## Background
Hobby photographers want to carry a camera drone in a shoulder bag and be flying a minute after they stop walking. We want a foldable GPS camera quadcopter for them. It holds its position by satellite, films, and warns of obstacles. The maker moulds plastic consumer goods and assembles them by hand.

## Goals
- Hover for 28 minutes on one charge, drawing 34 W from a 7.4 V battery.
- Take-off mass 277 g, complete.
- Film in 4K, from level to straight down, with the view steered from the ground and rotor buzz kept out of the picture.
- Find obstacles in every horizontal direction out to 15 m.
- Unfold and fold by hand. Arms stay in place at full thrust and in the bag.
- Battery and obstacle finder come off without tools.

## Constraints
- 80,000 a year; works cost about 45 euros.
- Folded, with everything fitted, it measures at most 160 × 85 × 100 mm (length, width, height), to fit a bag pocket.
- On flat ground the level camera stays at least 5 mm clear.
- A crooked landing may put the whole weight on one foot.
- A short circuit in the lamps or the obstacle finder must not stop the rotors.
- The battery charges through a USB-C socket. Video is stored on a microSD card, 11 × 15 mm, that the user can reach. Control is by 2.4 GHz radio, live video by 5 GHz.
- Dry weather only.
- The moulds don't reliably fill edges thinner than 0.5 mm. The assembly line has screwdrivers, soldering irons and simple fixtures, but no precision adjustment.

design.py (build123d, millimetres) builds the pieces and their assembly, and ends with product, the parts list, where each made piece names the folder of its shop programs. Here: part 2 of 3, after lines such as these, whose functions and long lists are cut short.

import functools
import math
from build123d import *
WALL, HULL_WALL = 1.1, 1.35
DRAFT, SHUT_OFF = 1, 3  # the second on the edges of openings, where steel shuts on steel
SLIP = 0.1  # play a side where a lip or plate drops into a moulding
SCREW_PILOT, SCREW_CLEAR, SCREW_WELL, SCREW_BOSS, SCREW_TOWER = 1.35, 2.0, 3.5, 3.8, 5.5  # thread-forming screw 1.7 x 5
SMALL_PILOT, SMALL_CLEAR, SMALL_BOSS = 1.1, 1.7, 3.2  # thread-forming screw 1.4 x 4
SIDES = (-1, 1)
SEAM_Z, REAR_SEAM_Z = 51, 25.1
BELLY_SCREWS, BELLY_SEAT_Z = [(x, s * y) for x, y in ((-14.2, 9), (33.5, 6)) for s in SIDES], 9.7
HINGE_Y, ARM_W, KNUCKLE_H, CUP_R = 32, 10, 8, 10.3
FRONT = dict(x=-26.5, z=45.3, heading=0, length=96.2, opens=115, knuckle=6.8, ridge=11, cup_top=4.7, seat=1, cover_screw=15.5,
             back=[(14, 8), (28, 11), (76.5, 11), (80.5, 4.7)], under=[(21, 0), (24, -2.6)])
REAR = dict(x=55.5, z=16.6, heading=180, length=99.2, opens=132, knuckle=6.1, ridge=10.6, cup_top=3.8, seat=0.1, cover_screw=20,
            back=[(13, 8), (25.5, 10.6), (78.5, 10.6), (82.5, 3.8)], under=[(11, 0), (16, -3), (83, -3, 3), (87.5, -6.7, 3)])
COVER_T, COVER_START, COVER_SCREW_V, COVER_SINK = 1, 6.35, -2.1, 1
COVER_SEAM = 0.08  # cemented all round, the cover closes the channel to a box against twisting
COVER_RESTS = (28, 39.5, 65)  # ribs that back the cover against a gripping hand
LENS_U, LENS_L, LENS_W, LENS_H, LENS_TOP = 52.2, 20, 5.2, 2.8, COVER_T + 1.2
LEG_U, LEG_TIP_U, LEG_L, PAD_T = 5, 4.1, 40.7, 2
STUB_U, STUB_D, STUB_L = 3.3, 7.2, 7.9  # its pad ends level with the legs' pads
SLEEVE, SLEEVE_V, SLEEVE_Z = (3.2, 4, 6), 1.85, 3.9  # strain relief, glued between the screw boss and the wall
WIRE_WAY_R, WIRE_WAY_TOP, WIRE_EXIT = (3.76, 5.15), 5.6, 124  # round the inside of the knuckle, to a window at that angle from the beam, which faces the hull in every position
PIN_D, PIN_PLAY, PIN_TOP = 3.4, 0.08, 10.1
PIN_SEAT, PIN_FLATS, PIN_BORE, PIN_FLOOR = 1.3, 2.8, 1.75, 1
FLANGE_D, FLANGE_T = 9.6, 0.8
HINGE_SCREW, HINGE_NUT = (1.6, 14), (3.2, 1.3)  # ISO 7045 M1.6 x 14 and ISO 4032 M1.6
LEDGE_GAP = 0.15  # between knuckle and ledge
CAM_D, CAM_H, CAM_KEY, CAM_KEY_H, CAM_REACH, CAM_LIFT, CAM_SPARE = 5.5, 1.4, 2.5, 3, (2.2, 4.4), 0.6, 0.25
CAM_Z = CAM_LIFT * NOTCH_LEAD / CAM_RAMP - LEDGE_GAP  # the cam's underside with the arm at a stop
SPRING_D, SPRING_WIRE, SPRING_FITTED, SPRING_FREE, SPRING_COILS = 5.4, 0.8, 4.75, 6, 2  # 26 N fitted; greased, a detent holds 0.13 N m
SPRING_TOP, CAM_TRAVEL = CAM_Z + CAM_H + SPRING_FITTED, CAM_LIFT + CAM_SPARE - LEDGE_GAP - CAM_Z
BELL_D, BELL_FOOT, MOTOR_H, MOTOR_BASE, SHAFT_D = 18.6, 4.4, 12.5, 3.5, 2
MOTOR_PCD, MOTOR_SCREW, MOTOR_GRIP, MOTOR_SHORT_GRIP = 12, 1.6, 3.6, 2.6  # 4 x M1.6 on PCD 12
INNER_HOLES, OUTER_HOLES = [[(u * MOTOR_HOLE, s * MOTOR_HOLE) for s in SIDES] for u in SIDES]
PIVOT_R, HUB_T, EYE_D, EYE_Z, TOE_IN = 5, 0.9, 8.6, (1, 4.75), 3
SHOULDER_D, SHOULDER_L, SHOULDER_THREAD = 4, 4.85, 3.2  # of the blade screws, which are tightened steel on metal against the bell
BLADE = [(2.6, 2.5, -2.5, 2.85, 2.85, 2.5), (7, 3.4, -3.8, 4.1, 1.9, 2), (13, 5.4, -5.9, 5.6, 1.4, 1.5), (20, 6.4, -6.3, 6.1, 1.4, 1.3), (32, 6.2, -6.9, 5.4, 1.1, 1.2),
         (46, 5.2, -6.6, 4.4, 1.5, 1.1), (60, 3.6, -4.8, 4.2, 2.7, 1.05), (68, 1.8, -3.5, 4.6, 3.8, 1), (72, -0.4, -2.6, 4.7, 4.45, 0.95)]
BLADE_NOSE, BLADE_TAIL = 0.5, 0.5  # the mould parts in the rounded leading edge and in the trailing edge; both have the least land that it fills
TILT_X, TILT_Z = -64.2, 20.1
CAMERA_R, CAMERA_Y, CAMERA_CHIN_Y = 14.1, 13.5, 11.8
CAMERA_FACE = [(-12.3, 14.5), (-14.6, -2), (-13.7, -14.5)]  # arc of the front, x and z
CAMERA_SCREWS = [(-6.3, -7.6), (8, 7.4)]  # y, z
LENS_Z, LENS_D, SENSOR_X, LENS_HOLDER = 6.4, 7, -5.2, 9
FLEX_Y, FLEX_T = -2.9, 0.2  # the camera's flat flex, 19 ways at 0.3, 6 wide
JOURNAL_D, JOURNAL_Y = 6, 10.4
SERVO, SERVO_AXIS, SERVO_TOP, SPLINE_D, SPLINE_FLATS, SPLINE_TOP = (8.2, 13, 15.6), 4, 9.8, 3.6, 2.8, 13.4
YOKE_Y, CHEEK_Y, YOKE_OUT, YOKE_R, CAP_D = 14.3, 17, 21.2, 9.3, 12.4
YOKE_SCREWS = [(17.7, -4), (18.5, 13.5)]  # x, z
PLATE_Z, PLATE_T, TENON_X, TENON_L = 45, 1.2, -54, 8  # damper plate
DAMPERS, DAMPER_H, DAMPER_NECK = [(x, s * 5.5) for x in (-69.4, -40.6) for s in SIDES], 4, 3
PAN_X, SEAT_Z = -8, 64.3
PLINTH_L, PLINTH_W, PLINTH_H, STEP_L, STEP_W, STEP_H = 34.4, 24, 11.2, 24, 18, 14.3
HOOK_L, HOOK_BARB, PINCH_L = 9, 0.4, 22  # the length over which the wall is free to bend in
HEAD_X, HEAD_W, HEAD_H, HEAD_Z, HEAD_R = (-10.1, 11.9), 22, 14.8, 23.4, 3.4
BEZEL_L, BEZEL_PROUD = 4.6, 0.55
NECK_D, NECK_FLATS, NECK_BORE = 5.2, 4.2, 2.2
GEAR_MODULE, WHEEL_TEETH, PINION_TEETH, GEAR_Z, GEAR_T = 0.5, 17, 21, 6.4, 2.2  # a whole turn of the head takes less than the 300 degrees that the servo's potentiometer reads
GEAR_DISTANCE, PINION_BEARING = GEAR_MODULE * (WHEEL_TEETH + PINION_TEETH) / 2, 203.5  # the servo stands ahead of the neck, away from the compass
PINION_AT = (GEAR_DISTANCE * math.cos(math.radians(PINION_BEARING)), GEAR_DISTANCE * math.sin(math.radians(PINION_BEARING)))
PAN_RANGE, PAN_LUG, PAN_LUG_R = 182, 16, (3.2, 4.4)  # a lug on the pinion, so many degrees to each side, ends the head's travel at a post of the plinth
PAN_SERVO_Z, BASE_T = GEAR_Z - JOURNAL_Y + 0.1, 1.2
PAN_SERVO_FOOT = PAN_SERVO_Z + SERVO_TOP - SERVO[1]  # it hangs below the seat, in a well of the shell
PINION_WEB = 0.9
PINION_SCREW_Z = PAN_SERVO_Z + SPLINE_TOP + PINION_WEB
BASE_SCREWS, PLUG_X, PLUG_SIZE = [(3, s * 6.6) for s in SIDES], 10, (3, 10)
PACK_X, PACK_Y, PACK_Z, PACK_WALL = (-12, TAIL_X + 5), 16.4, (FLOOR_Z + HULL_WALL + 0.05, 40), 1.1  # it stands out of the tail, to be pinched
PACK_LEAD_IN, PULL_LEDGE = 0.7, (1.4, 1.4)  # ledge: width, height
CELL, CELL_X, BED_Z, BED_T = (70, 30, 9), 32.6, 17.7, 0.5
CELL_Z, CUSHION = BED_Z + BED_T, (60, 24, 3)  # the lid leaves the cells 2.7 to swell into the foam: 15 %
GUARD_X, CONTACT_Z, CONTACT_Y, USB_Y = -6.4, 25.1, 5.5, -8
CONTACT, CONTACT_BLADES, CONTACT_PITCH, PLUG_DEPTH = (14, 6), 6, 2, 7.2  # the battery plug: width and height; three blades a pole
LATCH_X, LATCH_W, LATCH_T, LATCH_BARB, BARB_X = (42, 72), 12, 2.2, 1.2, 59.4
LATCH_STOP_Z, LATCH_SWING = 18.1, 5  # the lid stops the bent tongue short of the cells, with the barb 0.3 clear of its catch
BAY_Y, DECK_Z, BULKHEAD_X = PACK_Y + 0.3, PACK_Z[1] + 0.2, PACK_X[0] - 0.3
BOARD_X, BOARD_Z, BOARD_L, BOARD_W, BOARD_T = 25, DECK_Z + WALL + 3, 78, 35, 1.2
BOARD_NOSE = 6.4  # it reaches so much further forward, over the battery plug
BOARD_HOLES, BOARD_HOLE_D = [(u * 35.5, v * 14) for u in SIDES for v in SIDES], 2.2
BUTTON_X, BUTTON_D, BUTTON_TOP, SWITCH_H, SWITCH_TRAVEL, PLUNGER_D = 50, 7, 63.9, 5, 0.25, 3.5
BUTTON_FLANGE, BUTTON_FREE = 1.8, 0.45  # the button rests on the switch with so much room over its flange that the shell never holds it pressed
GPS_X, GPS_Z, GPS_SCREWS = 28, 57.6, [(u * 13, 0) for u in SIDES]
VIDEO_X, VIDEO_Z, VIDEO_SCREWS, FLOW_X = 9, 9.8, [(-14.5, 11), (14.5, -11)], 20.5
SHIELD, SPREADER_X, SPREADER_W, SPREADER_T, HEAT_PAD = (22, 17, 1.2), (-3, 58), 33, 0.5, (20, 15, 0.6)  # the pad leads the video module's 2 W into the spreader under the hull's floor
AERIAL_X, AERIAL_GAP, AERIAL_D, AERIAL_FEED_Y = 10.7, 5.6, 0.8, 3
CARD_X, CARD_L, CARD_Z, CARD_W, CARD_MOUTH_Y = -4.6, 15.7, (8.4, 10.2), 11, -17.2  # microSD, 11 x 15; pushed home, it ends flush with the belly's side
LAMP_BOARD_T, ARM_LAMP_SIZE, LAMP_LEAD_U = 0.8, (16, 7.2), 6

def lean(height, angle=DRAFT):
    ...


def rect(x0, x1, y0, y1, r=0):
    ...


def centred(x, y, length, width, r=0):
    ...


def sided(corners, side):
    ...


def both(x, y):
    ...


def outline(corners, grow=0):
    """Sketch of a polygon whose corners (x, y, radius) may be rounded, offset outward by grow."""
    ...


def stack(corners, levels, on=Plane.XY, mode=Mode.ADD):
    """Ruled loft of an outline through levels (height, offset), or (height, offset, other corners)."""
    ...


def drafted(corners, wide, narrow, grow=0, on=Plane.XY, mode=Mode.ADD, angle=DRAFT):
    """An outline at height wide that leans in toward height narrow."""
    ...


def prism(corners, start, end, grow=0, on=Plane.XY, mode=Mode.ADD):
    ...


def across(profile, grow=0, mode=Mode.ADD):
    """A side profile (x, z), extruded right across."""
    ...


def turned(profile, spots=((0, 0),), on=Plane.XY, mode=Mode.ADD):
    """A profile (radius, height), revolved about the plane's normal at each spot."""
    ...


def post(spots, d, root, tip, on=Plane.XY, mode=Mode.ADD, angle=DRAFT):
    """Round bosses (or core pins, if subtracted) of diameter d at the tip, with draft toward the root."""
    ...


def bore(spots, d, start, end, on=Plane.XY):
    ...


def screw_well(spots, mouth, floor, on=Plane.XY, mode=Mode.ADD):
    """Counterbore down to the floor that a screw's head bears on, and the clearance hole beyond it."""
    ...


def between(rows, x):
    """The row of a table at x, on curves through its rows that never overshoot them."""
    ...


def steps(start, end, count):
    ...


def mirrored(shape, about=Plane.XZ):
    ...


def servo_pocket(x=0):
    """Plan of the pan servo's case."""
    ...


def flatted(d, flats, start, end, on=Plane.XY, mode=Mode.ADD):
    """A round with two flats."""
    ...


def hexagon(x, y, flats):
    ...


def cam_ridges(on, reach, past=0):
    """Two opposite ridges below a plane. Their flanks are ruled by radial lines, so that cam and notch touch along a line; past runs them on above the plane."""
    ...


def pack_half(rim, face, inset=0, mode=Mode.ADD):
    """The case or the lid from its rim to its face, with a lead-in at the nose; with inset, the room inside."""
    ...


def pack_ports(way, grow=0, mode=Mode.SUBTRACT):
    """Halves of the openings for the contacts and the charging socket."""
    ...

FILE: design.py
def make_battery_lid():
    """Its rim is cemented to the case's."""
    with BuildPart() as lid:
        pack_half(REAR_SEAM_Z, PACK_Z[1])
        drafted(rect(PACK_X[1] - 0.3 - PULL_LEDGE[0], PACK_X[1] - 0.3, -13, 13, 0.5), PACK_Z[1] - 0.2, PACK_Z[1] + PULL_LEDGE[1], angle=5)  # for the finger that draws the pack
        pack_half(REAR_SEAM_Z, PACK_Z[1], PACK_WALL, Mode.SUBTRACT)
        drafted(rect(LATCH_X[1] - 2.6, LATCH_X[1] + 1.2, -0.8, 0.8), PACK_Z[1] - 0.5, LATCH_STOP_Z, angle=0.55)  # stops the latch
        drafted(rect(LATCH_X[1], PACK_X[1] - 0.6, -0.7, 0.7), PACK_Z[1] - 0.5, REAR_SEAM_Z + 0.2, angle=0.55)
        for side, (end, way) in ((s, e) for s in SIDES for e in zip(PACK_X, (1, -1))):  # lips that locate it in the case's corners
            drafted(sided(rect(end + way * 0.7, end + way * 4.3, 13.8, PACK_Y - 0.7), side), PACK_Z[1] - 0.9, REAR_SEAM_Z + 0.1, angle=0.55)
            drafted(sided(rect(end + way * (PACK_WALL + 0.1), end + way * 4.1, 14, PACK_Y - PACK_WALL - 0.08, 0.5), side), REAR_SEAM_Z + 0.2, REAR_SEAM_Z - 1.5)
        pack_ports(1)
    return lid.part


def slab(length, width, thickness, r=1):
    with BuildPart() as piece:
        with BuildSketch():
            RectangleRounded(length, width, r)
        extrude(amount=thickness)
    return piece.part


def make_cell_bed():
    return slab(*CELL[:2], BED_T)


def make_cell_cushion():
    return slab(*CUSHION)


def make_cell():
    with BuildPart() as cell:
        prism(rect(-CELL[1] / 2, CELL[1] / 2, 0, CELL[2], 1.5), -CELL[0] / 2, CELL[0] / 2, on=Plane.YZ)
    return cell.part


BLADES_Y = [CONTACT_Y + CONTACT_PITCH * (k - (CONTACT_BLADES - 1) / 2) for k in range(CONTACT_BLADES)]


def make_protection_board():
    with BuildPart() as board:
        prism(rect(-15, 15, PACK_Z[0] + PACK_WALL, 35), GUARD_X, GUARD_X + 1, on=Plane.YZ)
        prism(centred(CONTACT_Y, CONTACT_Z, *CONTACT), PACK_X[0], GUARD_X, on=Plane.YZ)
        prism(centred(USB_Y, CONTACT_Z, 8.9, 3.2, 1.5), PACK_X[0], GUARD_X, on=Plane.YZ)  # USB-C
        prism(centred(USB_Y, CONTACT_Z, 8.3, 2.6, 1.2), PACK_X[0], GUARD_X - 1, on=Plane.YZ, mode=Mode.SUBTRACT)
        prism(centred(0, 19, 16, 4), GUARD_X - 1.2, GUARD_X, on=Plane.YZ)
        for y in BLADES_Y:
            prism(centred(y, CONTACT_Z, 0.6, 4.2), PACK_X[0], GUARD_X - 1, on=Plane.YZ, mode=Mode.SUBTRACT)
    return board.part


def make_battery_plug():
    with BuildPart() as plug:
        prism(centred(CONTACT_Y, CONTACT_Z, *CONTACT), BULKHEAD_X - PLUG_DEPTH, BULKHEAD_X, on=Plane.YZ)
        prism(centred(CONTACT_Y, CONTACT_Z, CONTACT[0] + 3, CONTACT[1]), BULKHEAD_X - 2.4, BULKHEAD_X - 1.3, on=Plane.YZ)
        for y in BLADES_Y:
            prism(centred(y, CONTACT_Z, 0.6, 4), BULKHEAD_X, GUARD_X - 1.4, on=Plane.YZ)
    return plug.part


# ================================================================ boards and modules
def make_flight_board():
    with BuildPart() as board:
        with BuildSketch():
            with Locations((-BOARD_NOSE / 2, 0)):
                RectangleRounded(BOARD_L + BOARD_NOSE, BOARD_W, 2)
            with Locations(*BOARD_HOLES):
                Circle(BOARD_HOLE_D / 2, mode=Mode.SUBTRACT)
        extrude(amount=BOARD_T)
    return board.part


def make_switch_body():
    with BuildPart() as switch:
        prism(centred(0, 0, 6, 6), 0, 3.5)
        for side in SIDES:
            prism(centred(0, side * 2.25, 9, 0.7), 0, 0.3)
        bore([(0, 0)], 3.7, 2.2, 4)
    return switch.part


def make_switch_plunger():
    with BuildPart() as plunger:
        turned([(0, 2.7), (PLUNGER_D / 2, 2.7), (PLUNGER_D / 2, SWITCH_H - 0.15), (PLUNGER_D / 2 - 0.15, SWITCH_H), (0, SWITCH_H)])
    return plunger.part


def make_power_button():
    """Clear, so that it also leads the status light out; its top is at z = 0, and its hollow stem stands over the switch's plunger, which holds it upright until the shell is on."""
    r, foot, grip = BUTTON_D / 2, BOARD_Z + BOARD_T + SWITCH_H - BUTTON_TOP, PLUNGER_D / 2 + 0.03
    with BuildPart() as button:
        turned([(0, 0), (r - 0.3, 0), (r, -0.3), (r, -BUTTON_FLANGE), (r + 0.65, -BUTTON_FLANGE), (r + 0.65, -BUTTON_FLANGE - WALL), (2.85, -BUTTON_FLANGE - WALL), (2.7, foot - 1.1),
                (grip + 0.2, foot - 1.1), (grip, foot - 0.9), (grip, foot), (1.3, foot), (1.15, -BUTTON_FLANGE - WALL), (0, -BUTTON_FLANGE - WALL)])
    return button.part


def make_gps_module():
    with BuildPart() as gps:
        prism(centred(0, 0, 31, 22, 1.5), 0, 1)
        prism(centred(0, 0, 18, 18, 1.5), 1, 5)  # ceramic patch
        post([(1.5, 0)], 2, 5, 5.5)
        prism(centred(0, 1, 15, 14), -2, 0)
        prism(centred(0, -8.5, 9, 4), -2.9, 0)
        bore(GPS_SCREWS, SCREW_CLEAR, -1, 2)
    return gps.part


def make_receiver():
    with BuildPart() as receiver:
        prism(centred(0, 0, 16, 9, 0.8), 0, 0.8)
        prism(centred(-1, 0, 9, 7), 0.8, 2.2)
    return receiver.part


AERIAL_FEEDS = [(AERIAL_X + s * AERIAL_GAP / 2, s * AERIAL_FEED_Y) for s in SIDES]


def make_video_module():
    card = CARD_X - VIDEO_X
    with BuildPart() as video:
        prism(rect(card - 6.1, 17.8, -14, 14, 1), 0, 1)
        prism(rect(card - 6.1, card + 6.1, CARD_MOUTH_Y, -10), 0, 1)
        prism(centred(0, 0, *SHIELD[:2]), 1, 1 + SHIELD[2])
        prism(centred(-15, 0, 4, 14), 1, 2.9)  # sockets of the camera's flex and of the lead
        prism(rect(card - 6, card + 6, CARD_MOUTH_Y, CARD_MOUTH_Y + 14), -1.4, 0)  # push-push card holder
        prism(centred(card, CARD_MOUTH_Y, CARD_W + 0.2, 26), -1.15, -0.05, mode=Mode.SUBTRACT)
        prism(centred(FLOW_X - VIDEO_X, 0, 8, 8), -1.1, 0)  # downward camera
        post([(FLOW_X - VIDEO_X, 0)], 5, -1.1, -2.3, angle=0)
        bore(VIDEO_SCREWS, SMALL_CLEAR, -1, 2)
        bore([(x - VIDEO_X, y) for x, y in AERIAL_FEEDS], AERIAL_D + 0.1, -1, 1)
    return video.part


SPREADER_HOLES = [(*spot, SCREW_BOSS + 0.4) for spot in BELLY_SCREWS[2:]] + [(VIDEO_X + VIDEO_SCREWS[1][0], s * VIDEO_SCREWS[1][1], SMALL_BOSS + 0.6) for s in SIDES]  # x, y, diameter; it fits either way up


def make_heat_spreader():
    with BuildPart() as spreader:
        with BuildSketch():
            with Locations((sum(SPREADER_X) / 2, 0)):
                RectangleRounded(SPREADER_X[1] - SPREADER_X[0], SPREADER_W, 2)
            for x, y, d in SPREADER_HOLES:
                with Locations((x, y)):
                    Circle(d / 2, mode=Mode.SUBTRACT)
        extrude(amount=SPREADER_T)
    return spreader.part


def make_heat_pad():
    return slab(*HEAT_PAD)


AERIAL_STEM, AERIAL_RUN, AERIAL_DROP, AERIAL_KNEE = 1, 4.9, 3, 1  # with the tip 13.3 stand out of the board, a quarter wave at 5.6 GHz
AERIAL_BEND, AERIAL_R, AERIAL_TIP = 35, 2, 1


def make_aerial():
    """Its soldered end is at the origin; it is cranked to -y inside the belly, hangs down, and its tip bends to +x."""
    y, z = -AERIAL_RUN - 2 * AERIAL_KNEE, -AERIAL_STEM - AERIAL_KNEE
    foot, turn = z - AERIAL_KNEE - AERIAL_DROP, math.radians(AERIAL_BEND)
    with BuildPart() as aerial:
        with BuildLine():
            stem = Line((0, 0, 0), (0, 0, -AERIAL_STEM))
            knee = TangentArc(stem @ 1, (0, -AERIAL_KNEE, z), tangent=stem % 1)
            run = Line(knee @ 1, (0, y + AERIAL_KNEE, z))
            knee = TangentArc(run @ 1, (0, y, z - AERIAL_KNEE), tangent=run % 1)
            drop = Line(knee @ 1, (0, y, foot))
            bend = TangentArc(drop @ 1, (AERIAL_R * (1 - math.cos(turn)), y, foot - AERIAL_R * math.sin(turn)), tangent=drop % 1)
            Line(bend @ 1, bend @ 1 + bend % 1 * AERIAL_TIP)
        with BuildSketch():
            Circle(AERIAL_D / 2)
        sweep()
    return aerial.part


# ================================================================ arms, built with the inner side toward +y
def underside(arm):
    """The lower edge of an arm as (u, z), from before the knuckle to beyond the cup."""
    return [(-40, 0), *arm["under"], (arm["length"] + 40, arm["under"][-1][1])]


def arm_floor(arm, u):
    return next(z for start, z, *_ in underside(arm)[::-1] if start <= u)


def below(arm):
    line = underside(arm)
    return [*line, (line[-1][0], -40), (line[0][0], -40)]


def beam(arm, inset=0, start=0, end=0, mode=Mode.ADD):
    """The arm's beam with its chamfered back."""
    half = ARM_W / 2
    roof = [(-half - lean(9), -9), (half + lean(9), -9), (half - lean(KNUCKLE_H), KNUCKLE_H), (1.8, arm["ridge"]), (-1.8, arm["ridge"]), (-half + lean(KNUCKLE_H), KNUCKLE_H)]
    roof = [(y, z - 3 * inset * (z == -9)) for y, z in roof]
    back = [(u, z + 0.5 * (z == arm["ridge"])) for u, z in arm["back"]]
    with BuildPart() as shape:
        prism(roof, -5, arm["length"] + 5, -inset, Plane.YZ)
        across([(-20, -30), (-20, KNUCKLE_H), *back, (130, arm["cup_top"]), (130, -30)], -inset, Mode.INTERSECT)
        drafted(rect(start, arm["length"] + end, -20, 20), -14, 14, lean(14), mode=Mode.INTERSECT)
    add(shape.part, mode=mode)


def cup_radius(arm, z):
    return CUP_R - lean(z - arm["under"][-1][1])


def wire_exit(grow=0, mode=Mode.ADD):
    """The window in the knuckle's heel, through which the wires leave for the hull."""
    drafted(rect(WIRE_WAY_R[0] + 0.3, 9, -1.5, 1.5), -1, WIRE_WAY_TOP + grow, grow, Plane(Rot(0, 0, WIRE_EXIT)), mode, SHUT_OFF)


def wire_way():
    """Cuts the wires' way from the channel round the spring's bore to the window; the knuckle's wall stays whole where the beam joins it."""
    (inner, outer), start = WIRE_WAY_R, 40
    profile = [(inner - 0.03, -1), (outer + 0.03, -1), (outer - 0.03, WIRE_WAY_TOP), (inner + 0.03, WIRE_WAY_TOP)]
    revolve(Plane(Rot(0, 0, start) * Plane.XZ.location) * outline(profile), Axis.Z, WIRE_EXIT + 3 - start, mode=Mode.SUBTRACT)
    drafted([(2.9, 2.2), (7, 2.2), (7, 3.75), (3.1, 3.75), (2.3, 3.1)], -1, WIRE_WAY_TOP, mode=Mode.SUBTRACT, angle=0.55)
    wire_exit(mode=Mode.SUBTRACT)


def wire_window(arm):
    """Where the motor's wires leave its seat for the channel."""
    return rect(arm["length"] - 13, arm["length"] - 7.6, -2.2, 2.2)


def arm_shape(arm):
    length, seat, top, sole = arm["length"], arm["seat"], arm["cup_top"], arm["under"][-1][1]
    motor = [(length, 0)]
    holes = lambda spots: [(length + u, v) for u, v in spots]
    screw = [(arm["cover_screw"], COVER_SCREW_V)]
    screw_z = arm_floor(arm, arm["cover_screw"]) + COVER_SINK + COVER_T
    with BuildPart() as boss:  # of the cover screw, and the cover's rests
        for u, side in ((u, s) for u in COVER_RESTS for s in SIDES):
            drafted(sided(rect(u - 0.6, u + 0.6, 2.8, 6), side), 11, arm_floor(arm, u) + COVER_T, angle=0.55)
        neck = arm["back"][2][0]  # thicker walls where the beam dips to the cup, against twisting
        for side in SIDES:
            drafted(sided([(neck - 8, 6), (neck - 8, 4.2), (neck, 2.3), (length - 9.8, 2.3), (length - 9.8, 6)], side), 11, arm_floor(arm, neck) + COVER_T, angle=0.55)
        drafted([(5, -6), (5, -1.4), (8, -1.4), (12.5, -4.2), (12.5, -6)], 11, COVER_T + 0.05, angle=0.55)  # backs the wall that meets the open stop
        post(screw, SCREW_BOSS, 11, screw_z)
        drafted(centred(screw[0][0], -3.3, 3.2, 2.2), 11, screw_z + 0.2)
        beam(arm, WALL / 2, mode=Mode.INTERSECT)
    with BuildPart() as part:
        beam(arm)
        r = arm["knuckle"]
        turned([(0, -1), (r + lean(1), -1), (r - lean(7.8), KNUCKLE_H - 0.2), (r - 0.3, KNUCKLE_H), (0, KNUCKLE_H)])
        turned([(0, sole - 1), (CUP_R + lean(1), sole - 1), (cup_radius(arm, top), top - 0.3), (cup_radius(arm, top) - 0.25, top), (0, top)], motor)
        # cable channel and the room under the motor
        beam(arm, WALL, 5.8, -CUP_R - 0.2, Mode.SUBTRACT)
        post(motor, 2 * (cup_radius(arm, seat) - WALL), sole - 2, seat - WALL, mode=Mode.SUBTRACT)
        drafted(wire_window(arm), sole - 2, top - 1.3, mode=Mode.SUBTRACT)
        drafted(rect(length - 13, length - 7.9, -3.93, 3.93), sole - 2, arm_floor(arm, length - 20) + COVER_T - 0.01, mode=Mode.SUBTRACT)
        across(below(arm), mode=Mode.SUBTRACT)
        # motor seat, PCD 12
        post(motor, 2 * cup_radius(arm, top) - 2.3, top + 1, seat, mode=Mode.SUBTRACT)
        if arm is REAR:
            post(holes(OUTER_HOLES), 4, seat - 0.5, seat - MOTOR_SHORT_GRIP)
            drafted(rect(length + 7.4, length + 9.7, -0.6, 0.6), seat - 0.5, sole + COVER_T, angle=0.55)  # takes the landing load of the stub foot
        else:
            prism(rect(length - 0.5, length + 12, -12, 12), sole - 1, seat - WALL, mode=Mode.SUBTRACT)  # the leg's collar lies here
        bore(holes(INNER_HOLES + OUTER_HOLES), MOTOR_SCREW + 0.2, sole, seat + 1)
        bore(motor, 5, sole, seat + 1)
        add(boss.part)
        bore(screw, SCREW_PILOT, screw_z - 1, screw_z + 4.8)
        # knuckle: cam and spring from below, the pin's flange from above, keyways, wires
        pin, cam, recess, floor = (PIN_D + PIN_PLAY) / 2, CAM_D / 2 + 0.05, FLANGE_D / 2 + 0.06, KNUCKLE_H - FLANGE_T
        turned([(0, -1), (cam + 0.25, -1), (cam + 0.25, 0), (cam + 0.03, 0.3), (cam, SPRING_TOP), (pin, SPRING_TOP), (pin, floor - 0.25), (pin + 0.25, floor), (recess, floor), (recess + 0.05, 9), (0, 9)], mode=Mode.SUBTRACT)
        drafted(centred(0, 0, 2 * CAM_REACH[1] + 0.9, CAM_KEY + 0.16), -1, CAM_Z + CAM_KEY_H + CAM_TRAVEL, mode=Mode.SUBTRACT, angle=0.55)
        wire_way()
    return part.part


def head_dent(arm):
    return rect(arm["cover_screw"] - SCREW_WELL / 2, arm["cover_screw"] + SCREW_WELL / 2, -8, COVER_SCREW_V + SCREW_WELL / 2, 1.5)


def cover_shape(arm):
    length, seat, sole = arm["length"], arm["seat"], arm["under"][-1][1]
    half = ARM_W / 2 - WALL - COVER_SEAM
    inner = [(length + u, v) for u, v in INNER_HOLES]
    with BuildPart() as cover:
        prism(rect(COVER_START, length, -half, half), -9, 3)
        post([(length, 0)], 2 * (CUP_R - WALL - SLIP), -9, 3, angle=0)
        across(below(arm), COVER_T, Mode.INTERSECT)
        across(below(arm), mode=Mode.SUBTRACT)
        if arm is FRONT:
            prism(rect(length - 0.6, length + 12, -12, 12), -9, 3, mode=Mode.SUBTRACT)
            post(inner, 4, sole + 0.5, seat - WALL)
        else:
            post(inner, SCREW_TOWER, sole + 0.5, seat - WALL)
            post(inner, SCREW_WELL, sole - 1, seat - MOTOR_GRIP, mode=Mode.SUBTRACT)
            stub, foot = [(length + STUB_U, 0)], sole - STUB_L
            turned([(0, sole + 0.5), (STUB_D / 2, sole + 0.5), (STUB_D / 2 - 0.2, foot + 1), (STUB_D / 2 - 0.6, foot), (0, foot)], stub)
            post(stub, STUB_D - 2.9, sole + 2, foot + WALL, mode=Mode.SUBTRACT, angle=2)
        bore(inner, MOTOR_SCREW + 0.2, -9, 3)
        u, face = arm["cover_screw"], arm_floor(arm, arm["cover_screw"])  # the screw's head lies in a dent
        prism(rect(u - 2.85, u + 2.85, -half, COVER_SCREW_V + 2.75), face + 0.5, face + COVER_SINK + COVER_T)
        prism(head_dent(arm), face - 1, face + COVER_SINK, mode=Mode.SUBTRACT)
        bore([(u, COVER_SCREW_V)], SMALL_CLEAR + 0.2, -9, 3)
        prism(centred(LENS_U, 0, LENS_L + 0.2, LENS_W + 0.2), -9, 3, mode=Mode.SUBTRACT)
    return cover.part


front_arm = functools.cache(lambda: arm_shape(FRONT))
rear_arm = functools.cache(lambda: arm_shape(REAR))
front_cover = functools.cache(lambda: cover_shape(FRONT))
rear_cover = functools.cache(lambda: cover_shape(REAR))


def make_front_left_arm():
    return front_arm()


def make_front_right_arm():
    return mirrored(front_arm())


def make_rear_left_arm():
    return mirrored(rear_arm())


def make_rear_right_arm():
    return rear_arm()


def make_front_left_cover():
    return front_cover()


def make_front_right_cover():
    return mirrored(front_cover())


def make_rear_left_cover():
    return mirrored(rear_cover())


def make_rear_right_cover():
    return rear_cover()


def make_arm_lens():
    """The cover's outer face is at z = 0."""
    half = LENS_L / 2
    with BuildPart() as lens:
        with BuildSketch(Plane.XZ):
            with BuildLine():
                Polyline((-half, 0), (-half, COVER_T), (half, COVER_T), (half, 0))
                ThreePointArc((half, 0), (0, -LENS_H), (-half, 0))
            make_face()
        extrude(amount=LENS_W, both=True)
        drafted(centred(0, 0, LENS_L + 1, LENS_W), COVER_T, -4, mode=Mode.INTERSECT)
        prism(centred(0, 0, LENS_L + 2.4, ARM_LAMP_SIZE[1], 0.6), COVER_T, LENS_TOP)
        drafted(centred(0, 0, 10, LENS_W - 2.2, 0.6), 3, -1, mode=Mode.SUBTRACT)
    return lens.part


def make_arm_lamp_board():
    with BuildPart() as board:
        with BuildSketch():
            RectangleRounded(*ARM_LAMP_SIZE, 1)
        extrude(amount=LAMP_BOARD_T)
    return board.part


LEG_TOP, LEG_TIP = (9.2, 4.8, 2.2), (6.5, 3.8, 1.7)  # length, width, corner radius


def make_leg():
    """The motor's axis is z; the collar stands on z = 0."""
    collar = FRONT["seat"] - WALL - FRONT["under"][-1][1]
    with BuildPart() as leg:
        post([(0, 0)], 2 * CUP_R - 0.1, collar, 0)
        prism(rect(-12, -0.45, -12, 12), -1, 4, mode=Mode.SUBTRACT)
        stack(None, [(0.5, 0, centred(LEG_U, 0, *LEG_TOP)), (-LEG_L, 0, centred(LEG_TIP_U, 0, *LEG_TIP))])
        stack(None, [(collar + 1, 0, centred(LEG_U, 0, 6.8, 2.6, 1.1)), (-18, 0, centred(LEG_U - 0.35, 0, 5.6, 2.1, 0.8))], mode=Mode.SUBTRACT)
        bore(OUTER_HOLES, SCREW_WELL, -0.01, collar + WALL - MOTOR_SHORT_GRIP)
        bore(OUTER_HOLES, MOTOR_SCREW + 0.2, 0, 4)
        bore([(0, 0)], 4.4, collar - 0.6, 4)  # clears the shaft's clip
    return leg.part


LEG_PAD, STUB_PAD_D = (6.2, 3.6, 1.6), 5.8


def make_leg_pad():
    with BuildPart() as pad:
        with BuildSketch():
            RectangleRounded(*LEG_PAD)
        extrude(amount=PAD_T)
    return pad.part


def make_stub_pad():
    with BuildPart() as pad:
        with BuildSketch():
            Circle(STUB_PAD_D / 2)
        extrude(amount=PAD_T)
    return pad.part


def make_detent_cam():
    """Its two ridges point down from z = 0; its keys stand beside the spring, and stay in their keyways when that is free."""
    r, half = CAM_D / 2, CAM_KEY / 2
    with BuildPart() as cam:
        post([(0, 0)], CAM_D, 0, CAM_H, angle=0)
        prism(centred(0, 0, 2 * CAM_REACH[1], CAM_KEY), 0, CAM_H)
        for way in SIDES:
            stack(rect(way * (r + 0.1), way * CAM_REACH[1], -half, half), [(CAM_H, 0), (CAM_KEY_H - 0.4, 0), (CAM_KEY_H, -0.3)])
        cam_ridges(Location(), CAM_REACH)
        pin = (PIN_D + PIN_PLAY) / 2
        turned([(0, -1), (pin, -1), (pin, CAM_H - 0.25), (pin + 0.25, CAM_H), (pin + 0.25, 2), (0, 2)], mode=Mode.SUBTRACT)
    return cam.part


def ring(inner, outer, height):
    with BuildPart() as tube:
        with BuildSketch():
            Circle(outer / 2)
            Circle(inner / 2, mode=Mode.SUBTRACT)
        extrude(amount=height)
    return tube.part


def make_detent_spring():
    return ring(SPRING_D - 2 * SPRING_WIRE, SPRING_D, SPRING_FITTED)


def make_wire_sleeve():
    return ring(*SLEEVE)


def make_hinge_pin():
    """The knuckle's underside is at z = 0. The flats on its foot keep the arm from turning it and its screw."""
    r, foot, under = PIN_D / 2, -LEDGE_GAP - PIN_SEAT, KNUCKLE_H - FLANGE_T
    with BuildPart() as pin:
        turned([(PIN_BORE / 2, foot), (r - 0.3, foot), (r, foot + 0.3), (r, under - 0.2), (r + 0.2, under), (FLANGE_D / 2, under), (FLANGE_D / 2, KNUCKLE_H - 0.2), (FLANGE_D / 2 - 0.2, KNUCKLE_H),
                (r, KNUCKLE_H), (r, PIN_TOP - 0.15), (r - 0.15, PIN_TOP), (PIN_BORE / 2, PIN_TOP)])
        for side in SIDES:
            prism(sided(rect(-2, 2, PIN_FLATS / 2, 2), side), foot - 1, -LEDGE_GAP, mode=Mode.SUBTRACT)
        prism(rect(FLANGE_D / 2 - 0.15, FLANGE_D, -2, 2), under - 1, PIN_TOP, mode=Mode.SUBTRACT)  # flat for the gate
    return pin.part


def make_hinge_nut():
    with BuildPart() as nut:
        prism(hexagon(0, 0, HINGE_NUT[0]), 0, HINGE_NUT[1])
        bore([(0, 0)], HINGE_SCREW[0], -1, 2)
    return nut.part


# ================================================================ rotors
def make_motor_stator():
    """Base, bearing tube and nine wound teeth of an outrunner 1504; the base stands on z = 0."""
    with BuildPart() as stator:
        turned([(0, 0), (8.4, 0), (8.4, MOTOR_BASE), (3, MOTOR_BASE), (3, 8.6), (0, 8.6)])
        with BuildSketch(Plane.XY.offset(4.4)):
            with PolarLocations(4.9, 9):
                RectangleRounded(4.4, 2.2, 0.6)
            with PolarLocations(7.1, 9):
                Rectangle(0.5, 3.6)
        extrude(amount=4)
        bore([(0, 0)], SHAFT_D + 0.06, -1, 9)
        bore(INNER_HOLES + OUTER_HOLES, MOTOR_SCREW, -1, MOTOR_BASE - 0.3)
    return stator.part


def make_motor_bell():
    r = BELL_D / 2
    with BuildPart() as bell:
        turned([(0, -0.5), (1.8, -0.5), (1.8, -0.05), (SHAFT_D / 2, -0.05), (SHAFT_D / 2, 8.8), (7.7, 8.8), (7.7, BELL_FOOT), (r, BELL_FOOT), (r, MOTOR_H - 0.4), (r - 0.4, MOTOR_H),
                (SHAFT_D / 2, MOTOR_H), (SHAFT_D / 2, MOTOR_H + HUB_T), (0, MOTOR_H + HUB_T)])
        with BuildSketch(Plane.XY.offset(8)):
            Circle(7.5)
            Circle(3, mode=Mode.SUBTRACT)
            Rectangle(4.6, BELL_D, mode=Mode.SUBTRACT)
            Rectangle(BELL_D, 1.6, mode=Mode.SUBTRACT)
        extrude(amount=6, mode=Mode.SUBTRACT)
        bore(both(0, PIVOT_R), 2, 8, MOTOR_H + 1)
    return bell.part


def make_blade_hub():
    """The plate on which the blades lie; it is pressed on the motor's shaft, and the shoulders of both screws pass through it."""
    with BuildPart() as hub:
        with BuildSketch():
            SlotCenterToCenter(2 * PIVOT_R, 6.6, rotation=90)
            with Locations(*both(0, PIVOT_R)):
                Circle(SHOULDER_D / 2 + 0.1, mode=Mode.SUBTRACT)
            Circle(SHAFT_D / 2 - 0.02, mode=Mode.SUBTRACT)
        extrude(amount=HUB_T)
    return hub.part


def blade_camber(r):
    """4.5 % of the chord, fading out at the root."""
    _, lead, trail, *_ = between(BLADE, r)
    return 0.045 * (lead - trail) * min(1, (r - BLADE[0][0]) / 10)


def blade_section(r):
    """A cambered aerofoil with a round nose and a tapered tail; toward the root it fills out to a stem."""
    _, lead, trail, lead_z, trail_z, thick = between(BLADE, r)
    camber, stem = blade_camber(r), max(0, thick - 1.5)
    nose, tail = (BLADE_NOSE + stem) / 2, (BLADE_TAIL + stem) / 2
    full = (thick - nose - tail) / 2
    at = lambda t, up: Vector(r, lead + (trail - lead) * t, lead_z + (trail_z - lead_z) * t + up)
    skin = lambda way: [at(0, way * nose), at(0.005, way * (nose + 1.5 * full)), at(0.3, 1.9 * camber + way * (nose + 0.85 * full)), at(0.9, 0.65 * camber + way * (tail + 1.3 * full)), at(1, way * tail)]
    upper, lower = skin(1), skin(-1)[::-1]
    return Wire([Edge.make_bezier(*upper), Edge.make_line(upper[-1], lower[0]), Edge.make_bezier(*lower), Edge.make_line(lower[-1], upper[0])])


@functools.cache
def make_left_turning_blade():
    """The pivot is z, the bell's top z = 0; it turns anticlockwise, seen from above."""
    low, high = EYE_Z
    with BuildPart() as blade:
        add(Solid.make_loft([blade_section(r) for r in steps(BLADE[0][0], BLADE[-1][0], 20)]))
        turned([(0, low), (EYE_D / 2 - 0.1, low), (EYE_D / 2, (low + high) / 2), (EYE_D / 2 - 0.1, high), (0, high)])
        r = SHOULDER_D / 2 + 0.08
        turned([(0, 0), (r + 0.3, 0), (r + 0.3, low), (r, low + 0.3), (r, 6), (0, 6)], mode=Mode.SUBTRACT)
    return blade.part


def make_right_turning_blade():
    return mirrored(make_left_turning_blade())


# ================================================================ camera, about the tilt axis
def camera_outline(narrow=0):
    """Seen from the front, as (y, z)."""
    half = [(CAMERA_CHIN_Y - narrow, -CAMERA_R, 2.4), (CAMERA_CHIN_Y + 0.3 - narrow, -3, 20), (CAMERA_Y - narrow, 6, 20), (CAMERA_Y - narrow, CAMERA_R, 2.8)]
    return half + [(-y, z, r) for y, z, r in half[::-1]]

def camera_face(back, mode):
    """All that lies ahead of the camera's curved face, set back by so much."""
    top, middle, foot = [(x + back, z) for x, z in CAMERA_FACE]
    edge = Edge.make_three_point_arc(top, middle, foot)
    extrude(Plane.XZ * Face(Wire([edge, *Wire.make_polygon([foot, (foot[0], -20), (-30, -20), (-30, 20), (top[0], 20), top], close=False).edges()])), 20, both=True, mode=mode)


@functools.cache
def camera_front_skin(inset=0):
    with BuildPart() as skin:
        stack(camera_outline(), [(2 * inset, -inset), (-10.4 + 0.3 * inset, -0.2 - inset), (-15, -0.75 - inset, camera_outline(1.3))], Plane.YZ)
        camera_face(inset * 2.2, Mode.SUBTRACT)
    return skin.part


@functools.cache
def camera_back_skin(inset=0):
    r = CAMERA_R - 0.1 - inset
    with BuildPart() as skin:
        drafted(camera_outline(), -2 * inset, 15, -inset, Plane.YZ)
        across([(-5, -r - 0.3), (r, -r + 0.1, r - 1), (r, r - 0.1, r - 1), (-5, r + 0.3)], mode=Mode.INTERSECT)
    return skin.part


FACE_PLATE = -2.75  # offset of the face plate's edge from the housing's outline
FACE_GATE_Y, FACE_GATE_Z = -6.5, 10.9


def servo_cradle(root, tip):
    """Ribs that hold the servo's case from the front or from behind."""
    for y in (-1, 7.5):
        drafted(rect(y - 0.65, y + 0.65, -10, 0), root, tip, on=Plane.YZ, angle=0.6)


def make_camera_front():
    with BuildPart() as inside:
        post(CAMERA_SCREWS, SCREW_BOSS, -14, 0, Plane.YZ, angle=0.6)
        servo_cradle(-14, -SERVO[0] / 2)
        drafted(rect(SERVO_TOP - SERVO[1] - 1.3, SERVO_TOP - SERVO[1] + 0.08, -4, -0.5), -14, -0.5, on=Plane.YZ, angle=0.55)
        post([(0, LENS_Z)], LENS_D + 2.4, -14, SENSOR_X - 3, Plane.YZ)
        for side in SIDES:  # cheeks that clock the module by its square lens holder, so that the horizon is level
            cheek = rect(side * (LENS_HOLDER / 2 + 0.01), side * (LENS_HOLDER / 2 + 1.2), LENS_Z - 4.4, LENS_Z + 3.6)
            stack(cheek, [(-14, 0.06), (SENSOR_X - 3, 0), (SENSOR_X - 0.9, -0.02), (SENSOR_X - 0.5, -0.25)], Plane.YZ)
        add(camera_front_skin(WALL / 2), mode=Mode.INTERSECT)
    with BuildPart() as recess:
        prism(camera_outline(0.2), -16, -9, FACE_PLATE + 0.5, Plane.YZ)
        camera_face(1.3, Mode.INTERSECT)
    with BuildPart() as front:
        add(camera_front_skin())
        add(camera_front_skin(WALL), mode=Mode.SUBTRACT)
        add(inside.part)
        add(recess.part, mode=Mode.SUBTRACT)
        post([(0, LENS_Z)], LENS_D + 0.1, -4, -16, Plane.YZ, Mode.SUBTRACT, 0.5)
        bore([(FACE_GATE_Y, FACE_GATE_Z)], 2, -16, -9.5, Plane.YZ)  # clears the face plate's gate
        bore(CAMERA_SCREWS, SCREW_PILOT, 1, -5, Plane.YZ)
        bore([(0, 0)], JOURNAL_D + 0.2, -20, 20, Plane.XZ)
    return front.part


CAMERA_CABLE = rect(-6.8, 3, 6.8, 17, 1.3)  # opening in the back, y and z


def make_camera_back():
    with BuildPart() as inside:
        post(CAMERA_SCREWS, SCREW_TOWER, 14, 0, Plane.YZ, angle=0.6)
        servo_cradle(15, SERVO[0] / 2)
        add(camera_back_skin(WALL / 2), mode=Mode.INTERSECT)
    with BuildPart() as back:
        add(camera_back_skin())
        add(camera_back_skin(WALL), mode=Mode.SUBTRACT)
        add(inside.part)
        screw_well(CAMERA_SCREWS, 15, WALL, Plane.YZ, Mode.SUBTRACT)
        drafted(CAMERA_CABLE, 15, 5.5, on=Plane.YZ, mode=Mode.SUBTRACT, angle=SHUT_OFF)
        bore([(0, 0)], JOURNAL_D + 0.2, -20, 20, Plane.XZ)
    return back.part


def make_camera_face():
    with BuildPart() as shallow:
        prism([(-8.9, 10.6, 1.6), (-7.6, 1, 1), (7.6, 1, 1), (8.9, 10.6, 1.6)], -16, -9, on=Plane.YZ)
        turned([(2.6, -16), (3.6, -16), (3.6, -9), (2.6, -9)], [(0, -6.3)], Plane.YZ)
        post([(s * 6.6, z) for s in SIDES for z in (-3, -9.4)], 1.6, -16, -9, Plane.YZ, angle=0)
        camera_face(0.35, Mode.INTERSECT)
    with BuildPart() as plate:
        prism(camera_outline(0.2), -16, -9, FACE_PLATE + 0.5 - SLIP, Plane.YZ)
        camera_face(1.3, Mode.INTERSECT)
        camera_face(0.1, Mode.SUBTRACT)
        add(shallow.part, mode=Mode.SUBTRACT)
        bore([(0, LENS_Z)], LENS_D + 0.1, -16, -9, Plane.YZ)
    return plate.part


def make_camera_module():
    with BuildPart() as module:
        prism(centred(0, LENS_Z, 11.6, 11.6), SENSOR_X, SENSOR_X + 0.8, on=Plane.YZ)
        prism(centred(0, LENS_Z, LENS_HOLDER, LENS_HOLDER), SENSOR_X - 3, SENSOR_X, on=Plane.YZ)
        prism(centred(FLEX_Y + 1, LENS_Z + 2.6, 7.6, 3), SENSOR_X + 0.8, SENSOR_X + 1.8, on=Plane.YZ)  # socket of the flex
        r = LENS_D / 2
        turned([(0, SENSOR_X - 1), (r, SENSOR_X - 1), (r, -13.3), (r - 0.8, -13.3), (r - 1.3, -12.7), (1.2, -13.1), (0, -13.25)], [(0, LENS_Z)], Plane.YZ)
    return module.part


RIGHT = Plane(origin=(0, 0, 0), x_dir=(1, 0, 0), z_dir=(0, 1, 0))  # heights run along +y


def make_servo_case():
    with BuildPart() as case:
        prism(rect(-SERVO[0] / 2, SERVO[0] / 2, -SERVO_AXIS, SERVO[2] - SERVO_AXIS, 0.6), SERVO_TOP - SERVO[1], SERVO_TOP, on=RIGHT)
        bore([(0, 0)], SPLINE_D + 0.1, SERVO_TOP - 3, SERVO_TOP + 1, RIGHT)
    return case.part


def make_servo_output():
    with BuildPart() as output:
        post([(0, 0)], SPLINE_D, SERVO_TOP - 2.95, JOURNAL_Y - 0.1, RIGHT, angle=0)
        flatted(SPLINE_D, SPLINE_FLATS, SERVO_TOP, SPLINE_TOP, RIGHT)
        bore([(0, 0)], SMALL_PILOT, SPLINE_TOP - 4.5, SPLINE_TOP + 1, RIGHT)
    return output.part


YOKE_ARM = [(-YOKE_R, -YOKE_R, YOKE_R - 0.05), (22.4, -YOKE_R, 2), (22.4, YOKE_R, 2), (-YOKE_R, YOKE_R, YOKE_R - 0.05)]
CHEEK = [(0.6, 5), (22.2, 5), (22.2, 16, 2), (17.2, 19.5, 2), (17.2, 27.6, 1), (3, 27.6, 1), (2.4, 19.2, 5)]
CAP_SEAT = YOKE_OUT - 1


def yoke_skin(inset, mode):
    stack(YOKE_ARM, [(YOKE_Y - inset, -inset), (YOKE_OUT - 1.8 - 0.4 * inset, -0.1 - inset), (YOKE_OUT - inset, -1.6 - 0.6 * inset)], Plane.XZ, mode)
    drafted(CHEEK, YOKE_Y - inset, CHEEK_Y - inset, -inset, Plane.XZ, mode)


def yoke_half(driven):
    """A half of the yoke, built on the left. The driven half takes the servo's output and the screw heads."""
    on = Plane.XZ
    with BuildPart() as half:
        yoke_skin(0, Mode.ADD)
        yoke_skin(WALL, Mode.SUBTRACT)
        for x in (7.4, 9.2):  # ribs on the cheek
            drafted(rect(x - 0.45, x + 0.45, 8.5, 22), CHEEK_Y - 0.3, CHEEK_Y + 0.35, on=on)
        # journal and the well under the side cap
        r = JOURNAL_D / 2
        turned([(0, JOURNAL_Y), (r - 0.35, JOURNAL_Y), (r - 0.03, JOURNAL_Y + 0.35), (r + 0.02, CAMERA_Y), (r + 1, CAMERA_Y), (r + 1.1, CAP_SEAT - WALL), (CAP_D / 2 + 1, CAP_SEAT - WALL),
                (CAP_D / 2 + 1.05, YOKE_OUT - 0.5), (0, YOKE_OUT - 0.5)], on=on)
        turned([(0, SPLINE_TOP + WALL), (r - 0.25, SPLINE_TOP + WALL), (r - 0.15, CAP_SEAT), (CAP_D / 2 + 0.4, CAP_SEAT), (CAP_D / 2 + 0.45, YOKE_OUT + 1), (0, YOKE_OUT + 1)], on=on, mode=Mode.SUBTRACT)
        for (x, z), root in zip(YOKE_SCREWS, (YOKE_OUT - 0.6, CHEEK_Y - 0.5)):  # the bridge
            post([(x, z)], SCREW_TOWER if driven else SCREW_BOSS, root, 0, on, angle=0.55)
        if driven:
            flatted(SPLINE_D + 0.1, SPLINE_FLATS + 0.1, JOURNAL_Y - 1, SPLINE_TOP, on, Mode.SUBTRACT)
            bore([(0, 0)], SMALL_CLEAR, JOURNAL_Y, CAP_SEAT, on)
            screw_well(YOKE_SCREWS, YOKE_OUT + 1, WALL, on, Mode.SUBTRACT)
        else:
            bore([(0, 0)], SPLINE_D, JOURNAL_Y - 1, SPLINE_TOP, on)
            bore(YOKE_SCREWS, SCREW_PILOT, -1, 5, on)
        prism(centred(TENON_X - TILT_X, PLATE_Z + PLATE_T / 2 - TILT_Z, TENON_L + 0.15, PLATE_T + 0.15), YOKE_Y - 1, CHEEK_Y + 1, on=on, mode=Mode.SUBTRACT)  # mortise
    return half.part


def make_left_yoke():
    return yoke_half(False)


def make_right_yoke():
    return mirrored(yoke_half(True))


def make_side_cap():
    """It lies on its seat at z = 0."""
    r = CAP_D / 2
    with BuildPart() as cap:
        turned([(0, 0), (1.8, 0), (1.85, -1.5), (2.7, -1.5), (2.8, 0), (r, 0), (r, 0.8), (r - 0.3, 1.1), (0, 1.1)])
    return cap.part


def make_damper_plate():
    inner = CHEEK_Y - WALL - 0.05
    with BuildPart() as plate:
        with BuildSketch():
            with Locations((sum(x for x, _ in DAMPERS) / 4, 0)):
                RectangleRounded(35.6, 18, 3)
            with Locations((TENON_X, 0)):
                Rectangle(TENON_L + 2.6, 2 * inner)
                Rectangle(TENON_L, 2 * CHEEK_Y)
                RectangleRounded(14, 12, 2, mode=Mode.SUBTRACT)
            with Locations(*DAMPERS):
                Circle(DAMPER_NECK / 2 + 0.05, mode=Mode.SUBTRACT)
        extrude(amount=PLATE_T)
    return plate.part


def make_damper():
    """Its ball stands on the plate's top at z = 0."""
    neck, top = DAMPER_NECK / 2, DAMPER_H + HULL_WALL
    with BuildPart() as damper:
        turned([(0.6, -PLATE_T - 1), (1.7, -PLATE_T - 1), (2.3, -PLATE_T), (neck, -PLATE_T), (neck, 0), (3, 0, 0.8), (3, DAMPER_H, 0.8), (neck, DAMPER_H), (neck, top), (2.3, top), (1.7, top + 1), (0.6, top + 1)])
    return damper.part


# ================================================================ laser module, about the pan axis
PLINTH_PLAN, STEP_PLAN = centred(0, 0, PLINTH_L, PLINTH_W, 2), centred(0, 0, STEP_L, STEP_W, 1.6)


def plinth_skin(inset, mode):
    stack(PLINTH_PLAN, [(-inset, 0.1 * inset - inset), (PLINTH_H - 1.6 - 0.3 * inset, -0.95 - inset), (PLINTH_H - inset, -1.9 - 0.7 * inset)], mode=mode)
    stack(STEP_PLAN, [(PLINTH_H - 2, 0.2 - inset), (STEP_H - 1 - 0.4 * inset, -0.3 - inset), (STEP_H - inset, -1.2 - 0.6 * inset)], mode=mode)


def pan_stop(centre, middle, half, radii):
    """Plan of a lug about the pan servo's axis, with radial sides."""
    return [(centre[0] + r * math.cos(math.radians(middle + a)), centre[1] + r * math.sin(math.radians(middle + a))) for r, a in zip((*radii, *radii[::-1]), (-half, -half, half, half))]


def make_plinth():
    side_y = lambda z: PLINTH_W / 2 - 0.95 * z / (PLINTH_H - 1.6)
    with BuildPart() as plinth:
        plinth_skin(0, Mode.ADD)
        plinth_skin(1, Mode.SUBTRACT)
        stack(STEP_PLAN, [(PLINTH_H - 1.1, -0.3), (PLINTH_H - 0.3, -1.1)], mode=Mode.SUBTRACT)  # chamfer inside the step, which clears the pinion's hub
        for side in SIDES:
            for z in (2.5, 5, 7.5):  # grip ribs
                prism([(side * y, h) for y, h in ((side_y(z) - 0.4, z), (side_y(z) + 0.17, z), (side_y(z - 2.3) - 0.005, z - 2.3), (side_y(z) - 0.4, z - 2.3))], -HOOK_L / 2, HOOK_L / 2, on=Plane.YZ)
            y, under = PLINTH_W / 2, -HULL_WALL - 0.15  # hooks, which let go when the ribs are pinched
            prism([(side * u, h) for u, h in ((y - 1, 0.3), (y - 0.05, 0.3), (y, under), (y + 0.1 + HOOK_BARB, under), (y + 0.1 + HOOK_BARB, under - 0.4), (y - 0.2, under - 1.8), (y - 0.9, under - 1.8))],
                  -HOOK_L / 2, HOOK_L / 2, on=Plane.YZ)
        with BuildSketch(Plane.XY.offset(PLINTH_H - 0.3)):  # fine ribs on the step
            with GridLocations(1.6, STEP_W - 0.4, 7, 2):
                Rectangle(0.9, 1.1)
        extrude(amount=2.2)
        post(BASE_SCREWS, SMALL_BOSS, STEP_H - 0.8, BASE_T, angle=0.6)
        bore(BASE_SCREWS, SMALL_PILOT, 0, 4.7)
        prism(pan_stop(PINION_AT, 180, 180 - PAN_LUG - PAN_RANGE * WHEEL_TEETH / PINION_TEETH - 0.2, PAN_LUG_R), GEAR_Z + GEAR_T + 0.2, PLINTH_H - 0.5)
        post([(0, 0)], NECK_D + 2.3, STEP_H - 0.5, GEAR_Z + GEAR_T + 0.15)  # bush of the neck
        post([(0, 0)], NECK_D + 0.2, STEP_H + 1, GEAR_Z, mode=Mode.SUBTRACT, angle=0.5)
    return plinth.part


def make_plinth_base():
    with BuildPart() as base:
        prism(centred(-0.3, 0, PLINTH_L - 0.6, PLINTH_W, 2), 0, BASE_T, -1.2)  # short at the back, where its gate lies
        for side in SIDES:
            prism(sided(centred(0, PLINTH_W / 2 - 1, PINCH_L, 2), side), -1, 2, mode=Mode.SUBTRACT)
        drafted(servo_pocket(), BASE_T / 2, PAN_SERVO_FOOT - BASE_T, BASE_T + 0.15, angle=0.6)
        stack(servo_pocket(), [(PAN_SERVO_FOOT, 0.03), (BASE_T - 0.3, 0.11), (BASE_T + 0.1, 0.45)], mode=Mode.SUBTRACT)
        prism(centred(PLUG_X, 0, *PLUG_SIZE), -1, 2, 0.06, mode=Mode.SUBTRACT)
        bore(BASE_SCREWS, SMALL_CLEAR, -1, 2)
    return base.part


PLUG_PINS = [(0, y) for y in steps(-4, 4, 4)]


def make_laser_plug():
    with BuildPart() as plug:
        prism(centred(0, 0, *PLUG_SIZE), 0, 2.4)
        prism(centred(0, 0, PLUG_SIZE[0] + 1.4, PLUG_SIZE[1]), BASE_T, BASE_T + 0.8)
        post(PLUG_PINS, 0.6, 1, -3.4, angle=0)
    return plug.part


def make_laser_socket():
    with BuildPart() as socket:
        prism(centred(0, 0, *PLUG_SIZE), -5.4, -0.1)
        prism(centred(0, 0, PLUG_SIZE[0] + 1.6, PLUG_SIZE[1]), -4.8, -4)
        bore(PLUG_PINS, 0.6, -3.8, 0)
    return socket.part


def make_pan_motor():
    """A servo like the camera's."""
    return make_servo_case()


def make_pan_shaft():
    return make_servo_output()


def gear_outline(teeth, backlash=0.1):
    """Involute teeth of 20 degrees; the first points along +x."""
    pitch = GEAR_MODULE * teeth / 2
    base, tip, root = pitch * math.cos(math.radians(20)), pitch + GEAR_MODULE, pitch - 1.25 * GEAR_MODULE
    involute = lambda r: math.tan(math.acos(base / r)) - math.acos(base / r)
    half = lambda r: (math.pi * GEAR_MODULE - backlash) / (4 * pitch) + involute(pitch) - involute(max(r, base))
    at = lambda r, a: Vector(r * math.cos(a), r * math.sin(a))
    edges = []
    for k in range(teeth):
        a, b = 2 * math.pi * k / teeth, 2 * math.pi * (k + 1) / teeth
        flank = lambda way: [at(r, a + way * half(r)) for r in steps(base, tip, 4)]
        edges += [Edge.make_line(at(root, a - half(root)), flank(-1)[0]), Edge.make_spline(flank(-1)), Edge.make_three_point_arc(flank(-1)[-1], at(tip, a), flank(1)[-1]),
                  Edge.make_spline(flank(1)[::-1]), Edge.make_line(flank(1)[0], at(root, a + half(root))),
                  Edge.make_three_point_arc(at(root, a + half(root)), at(root, (a + b) / 2), at(root, b - half(root)))]
    return Face(Wire(edges))


def make_pan_wheel():
    with BuildPart() as wheel:
        extrude(gear_outline(WHEEL_TEETH).rotate(Axis.Z, PINION_BEARING + 180 / WHEEL_TEETH), GEAR_T, dir=(0, 0, 1))
        flatted(NECK_D + 0.1, NECK_FLATS + 0.1, -1, GEAR_T + 1, mode=Mode.SUBTRACT)
    return wheel.part


def make_pan_pinion():
    """The servo's flats drive it, and a screw holds it on."""
    floor = PINION_SCREW_Z - GEAR_Z
    with BuildPart() as pinion:
        extrude(gear_outline(PINION_TEETH).rotate(Axis.Z, PINION_BEARING - 180), GEAR_T, dir=(0, 0, 1))
        turned([(0, GEAR_T), (2.65, GEAR_T), (2.6, floor - 0.6), (2.1, floor), (0, floor)])
        prism(pan_stop((0, 0), 0, PAN_LUG, (2.3, PAN_LUG_R[1])), GEAR_T, PLINTH_H - 1.3 - GEAR_Z)
        flatted(SPLINE_D - 0.04, SPLINE_FLATS - 0.04, -1, floor - PINION_WEB, mode=Mode.SUBTRACT)
        bore([(0, 0)], SMALL_CLEAR, 0, floor + 1)
    return pinion.part


HEAD_WALL, HEAD_LIP = 1.6, 0.5


def head_outline():
    """Seen from the front, as (y, z); top and bottom lean from the seam."""
    y, low, high, slope = HEAD_W / 2, HEAD_Z - HEAD_H / 2, HEAD_Z + HEAD_H / 2, lean(HEAD_W / 2)
    return [(0, low), (y, low + slope, HEAD_R), (y, high - slope, HEAD_R), (0, high), (-y, high - slope, HEAD_R), (-y, low + slope, HEAD_R)]


HEAD_FRONT = HEAD_X[0] + BEZEL_L
HEAD_BUMP = rect(-4.5, 6.6, 17, 28.1, 0.8)


def half_turned(profile, mode=Mode.ADD):
    """A profile (radius, height), revolved through the left half only."""
    revolve(Plane.XZ * outline([(-r, z) for r, z in profile]), Axis.Z, 180, mode=mode)


@functools.cache
def make_left_head():
    low, high, on, r = HEAD_Z - HEAD_H / 2, HEAD_Z + HEAD_H / 2, Plane.XZ, NECK_D / 2
    half = [(0, high), *head_outline()[4:], (0, low)]
    with BuildPart() as room:
        prism(head_outline(), -12, HEAD_X[1], -HEAD_WALL, Plane.YZ)
        drafted(rect(-14, HEAD_X[1] - WALL, 0, 40), -2, 15, on=on, mode=Mode.INTERSECT)
        drafted(rect(-1.6, 5.3, 19.9, 26.8, 0.5), 8, 13.25, on=on)
    with BuildPart() as head:
        prism(half, HEAD_FRONT, HEAD_X[1] + 1, on=Plane.YZ)
        prism(head_outline(), HEAD_FRONT - 2.6, HEAD_FRONT, -HEAD_LIP, Plane.YZ)
        prism(rect(-20, 20, 0, 20), 0, 40, mode=Mode.SUBTRACT)
        drafted(rect(HEAD_FRONT - 2.5, HEAD_X[1], 0, 40), -1, 15, on=on, mode=Mode.INTERSECT)
        stack(HEAD_BUMP, [(8.2, 0), (HEAD_W / 2 + 0.2, -0.05), (14.6, -0.15, rect(-2.3, 6.6, 17, 28.1, 0.8))], on)
        half_turned([(0, GEAR_Z), (r - 0.3, GEAR_Z), (r, GEAR_Z + 0.3), (r, STEP_H + 0.1), (r + 0.7, STEP_H + 0.1), (r + 0.7, STEP_H + 0.9), (r + 1.3, low + 0.4), (0, low + 0.4)])
        half_turned([(0, high - 0.5), (2.3, high - 0.5), (2.3, high + 0.1), (2, high + 0.35), (0, high + 0.35)])
        prism(rect(-4, 4, -4, -NECK_FLATS / 2), GEAR_Z - 1, GEAR_Z + GEAR_T, mode=Mode.SUBTRACT)  # flat for the wheel
        add(room.part, mode=Mode.SUBTRACT)
        half_turned([(0, 0), (NECK_BORE / 2, 0), (NECK_BORE / 2, low + 2), (0, low + 2)], Mode.SUBTRACT)  # cable way
        turned([(0, 14.2), (1.3, 14.2), (1.5, 14.45), (2.2, 14.45), (2.3, 16), (0, 16)], [(2.1, 22.6)], on, Mode.SUBTRACT)  # blind eye in its ring
    return head.part


def make_right_head():
    return mirrored(make_left_head())


WINDOW_X, WINDOW_GROW, RANGER_D = HEAD_X[0] + 0.4, -0.9, 5


def make_bezel():
    with BuildPart() as bezel:
        stack(head_outline(), [(HEAD_FRONT, BEZEL_PROUD + 0.05), (HEAD_X[0] + 0.4, BEZEL_PROUD - 0.03), (HEAD_X[0], BEZEL_PROUD - 0.4)], Plane.YZ)
        drafted(head_outline(), HEAD_FRONT + 0.1, HEAD_FRONT - 2.6, 0.07 - HEAD_LIP, Plane.YZ, Mode.SUBTRACT)
        drafted(head_outline(), HEAD_FRONT - 2.4, HEAD_X[0] - 0.1, WINDOW_GROW + 0.06, Plane.YZ, Mode.SUBTRACT)
    return bezel.part


def make_laser_window():
    with BuildPart() as window:
        prism(head_outline(), WINDOW_X, HEAD_FRONT - 2.5, WINDOW_GROW, Plane.YZ)
        bore([(0, HEAD_Z)], RANGER_D + 0.1, -12, 0, Plane.YZ)
    return window.part


def make_ranging_module():
    face, r = HEAD_FRONT - 2.5, RANGER_D / 2
    with BuildPart() as module:
        prism(centred(0, HEAD_Z, 13, 8), face, face + 4, on=Plane.YZ)
        prism(centred(0, HEAD_Z, 17, 10.6, 1.5), face + 4, face + 5, on=Plane.YZ)
        turned([(0, face + 1), (r, face + 1), (r, WINDOW_X), (r - 0.6, WINDOW_X), (r - 1, WINDOW_X + 0.5), (0, WINDOW_X + 0.2)], [(0, HEAD_Z)], Plane.YZ)
    return module.part


# ================================================================ screws; the head bears on z = 0
def screw(d, length, head_d, head_h, point, tip_d):
    r = head_d / 2
    with BuildPart() as part:
        turned([(0, -length), (tip_d / 2, -length), (d / 2, point - length), (d / 2, 0), (r, 0), (r, 0.55 * head_h), (0.68 * r, head_h), (0, head_h)])
        with BuildSketch(Plane.XY.offset(head_h)):
            Rectangle(0.95 * d, 0.22 * d)
            Rectangle(0.22 * d, 0.95 * d)
        extrude(amount=-0.6 * head_h, mode=Mode.SUBTRACT)
    return part.part


def make_screw():
    return screw(1.7, 5, 3.2, 1.4, 1.36, 0.3)


def make_small_screw():
    return screw(1.4, 4, 2.7, 1.16, 1.12, 0.3)


def make_motor_screw():
    return screw(MOTOR_SCREW, 6, 3.2, 1.3, 0.19, 1.2)


def make_short_motor_screw():
    return screw(MOTOR_SCREW, 5, 3.2, 1.3, 0.19, 1.2)


def make_hinge_screw():
    return screw(*HINGE_SCREW, 3.2, 1.3, 0.19, 1.2)


def make_blade_screw():
    with BuildPart() as shouldered:
        add(screw(2, SHOULDER_L + SHOULDER_THREAD, 7, 1.05, 0.24, 1.5))
        post([(0, 0)], SHOULDER_D, 0, -SHOULDER_L, angle=0)
    return shouldered.part


# ================================================================ places
ARMS = [(FRONT, -1), (FRONT, 1), (REAR, -1), (REAR, 1)]
ARM_NAMES = ["front left", "front right", "rear left", "rear right"]
UP = Rot(180, 0, 0)  # turns a screw to drive upward
CAMERA, LASER = Pos(TILT_X, 0, TILT_Z), Pos(PAN_X, 0, SEAT_Z)
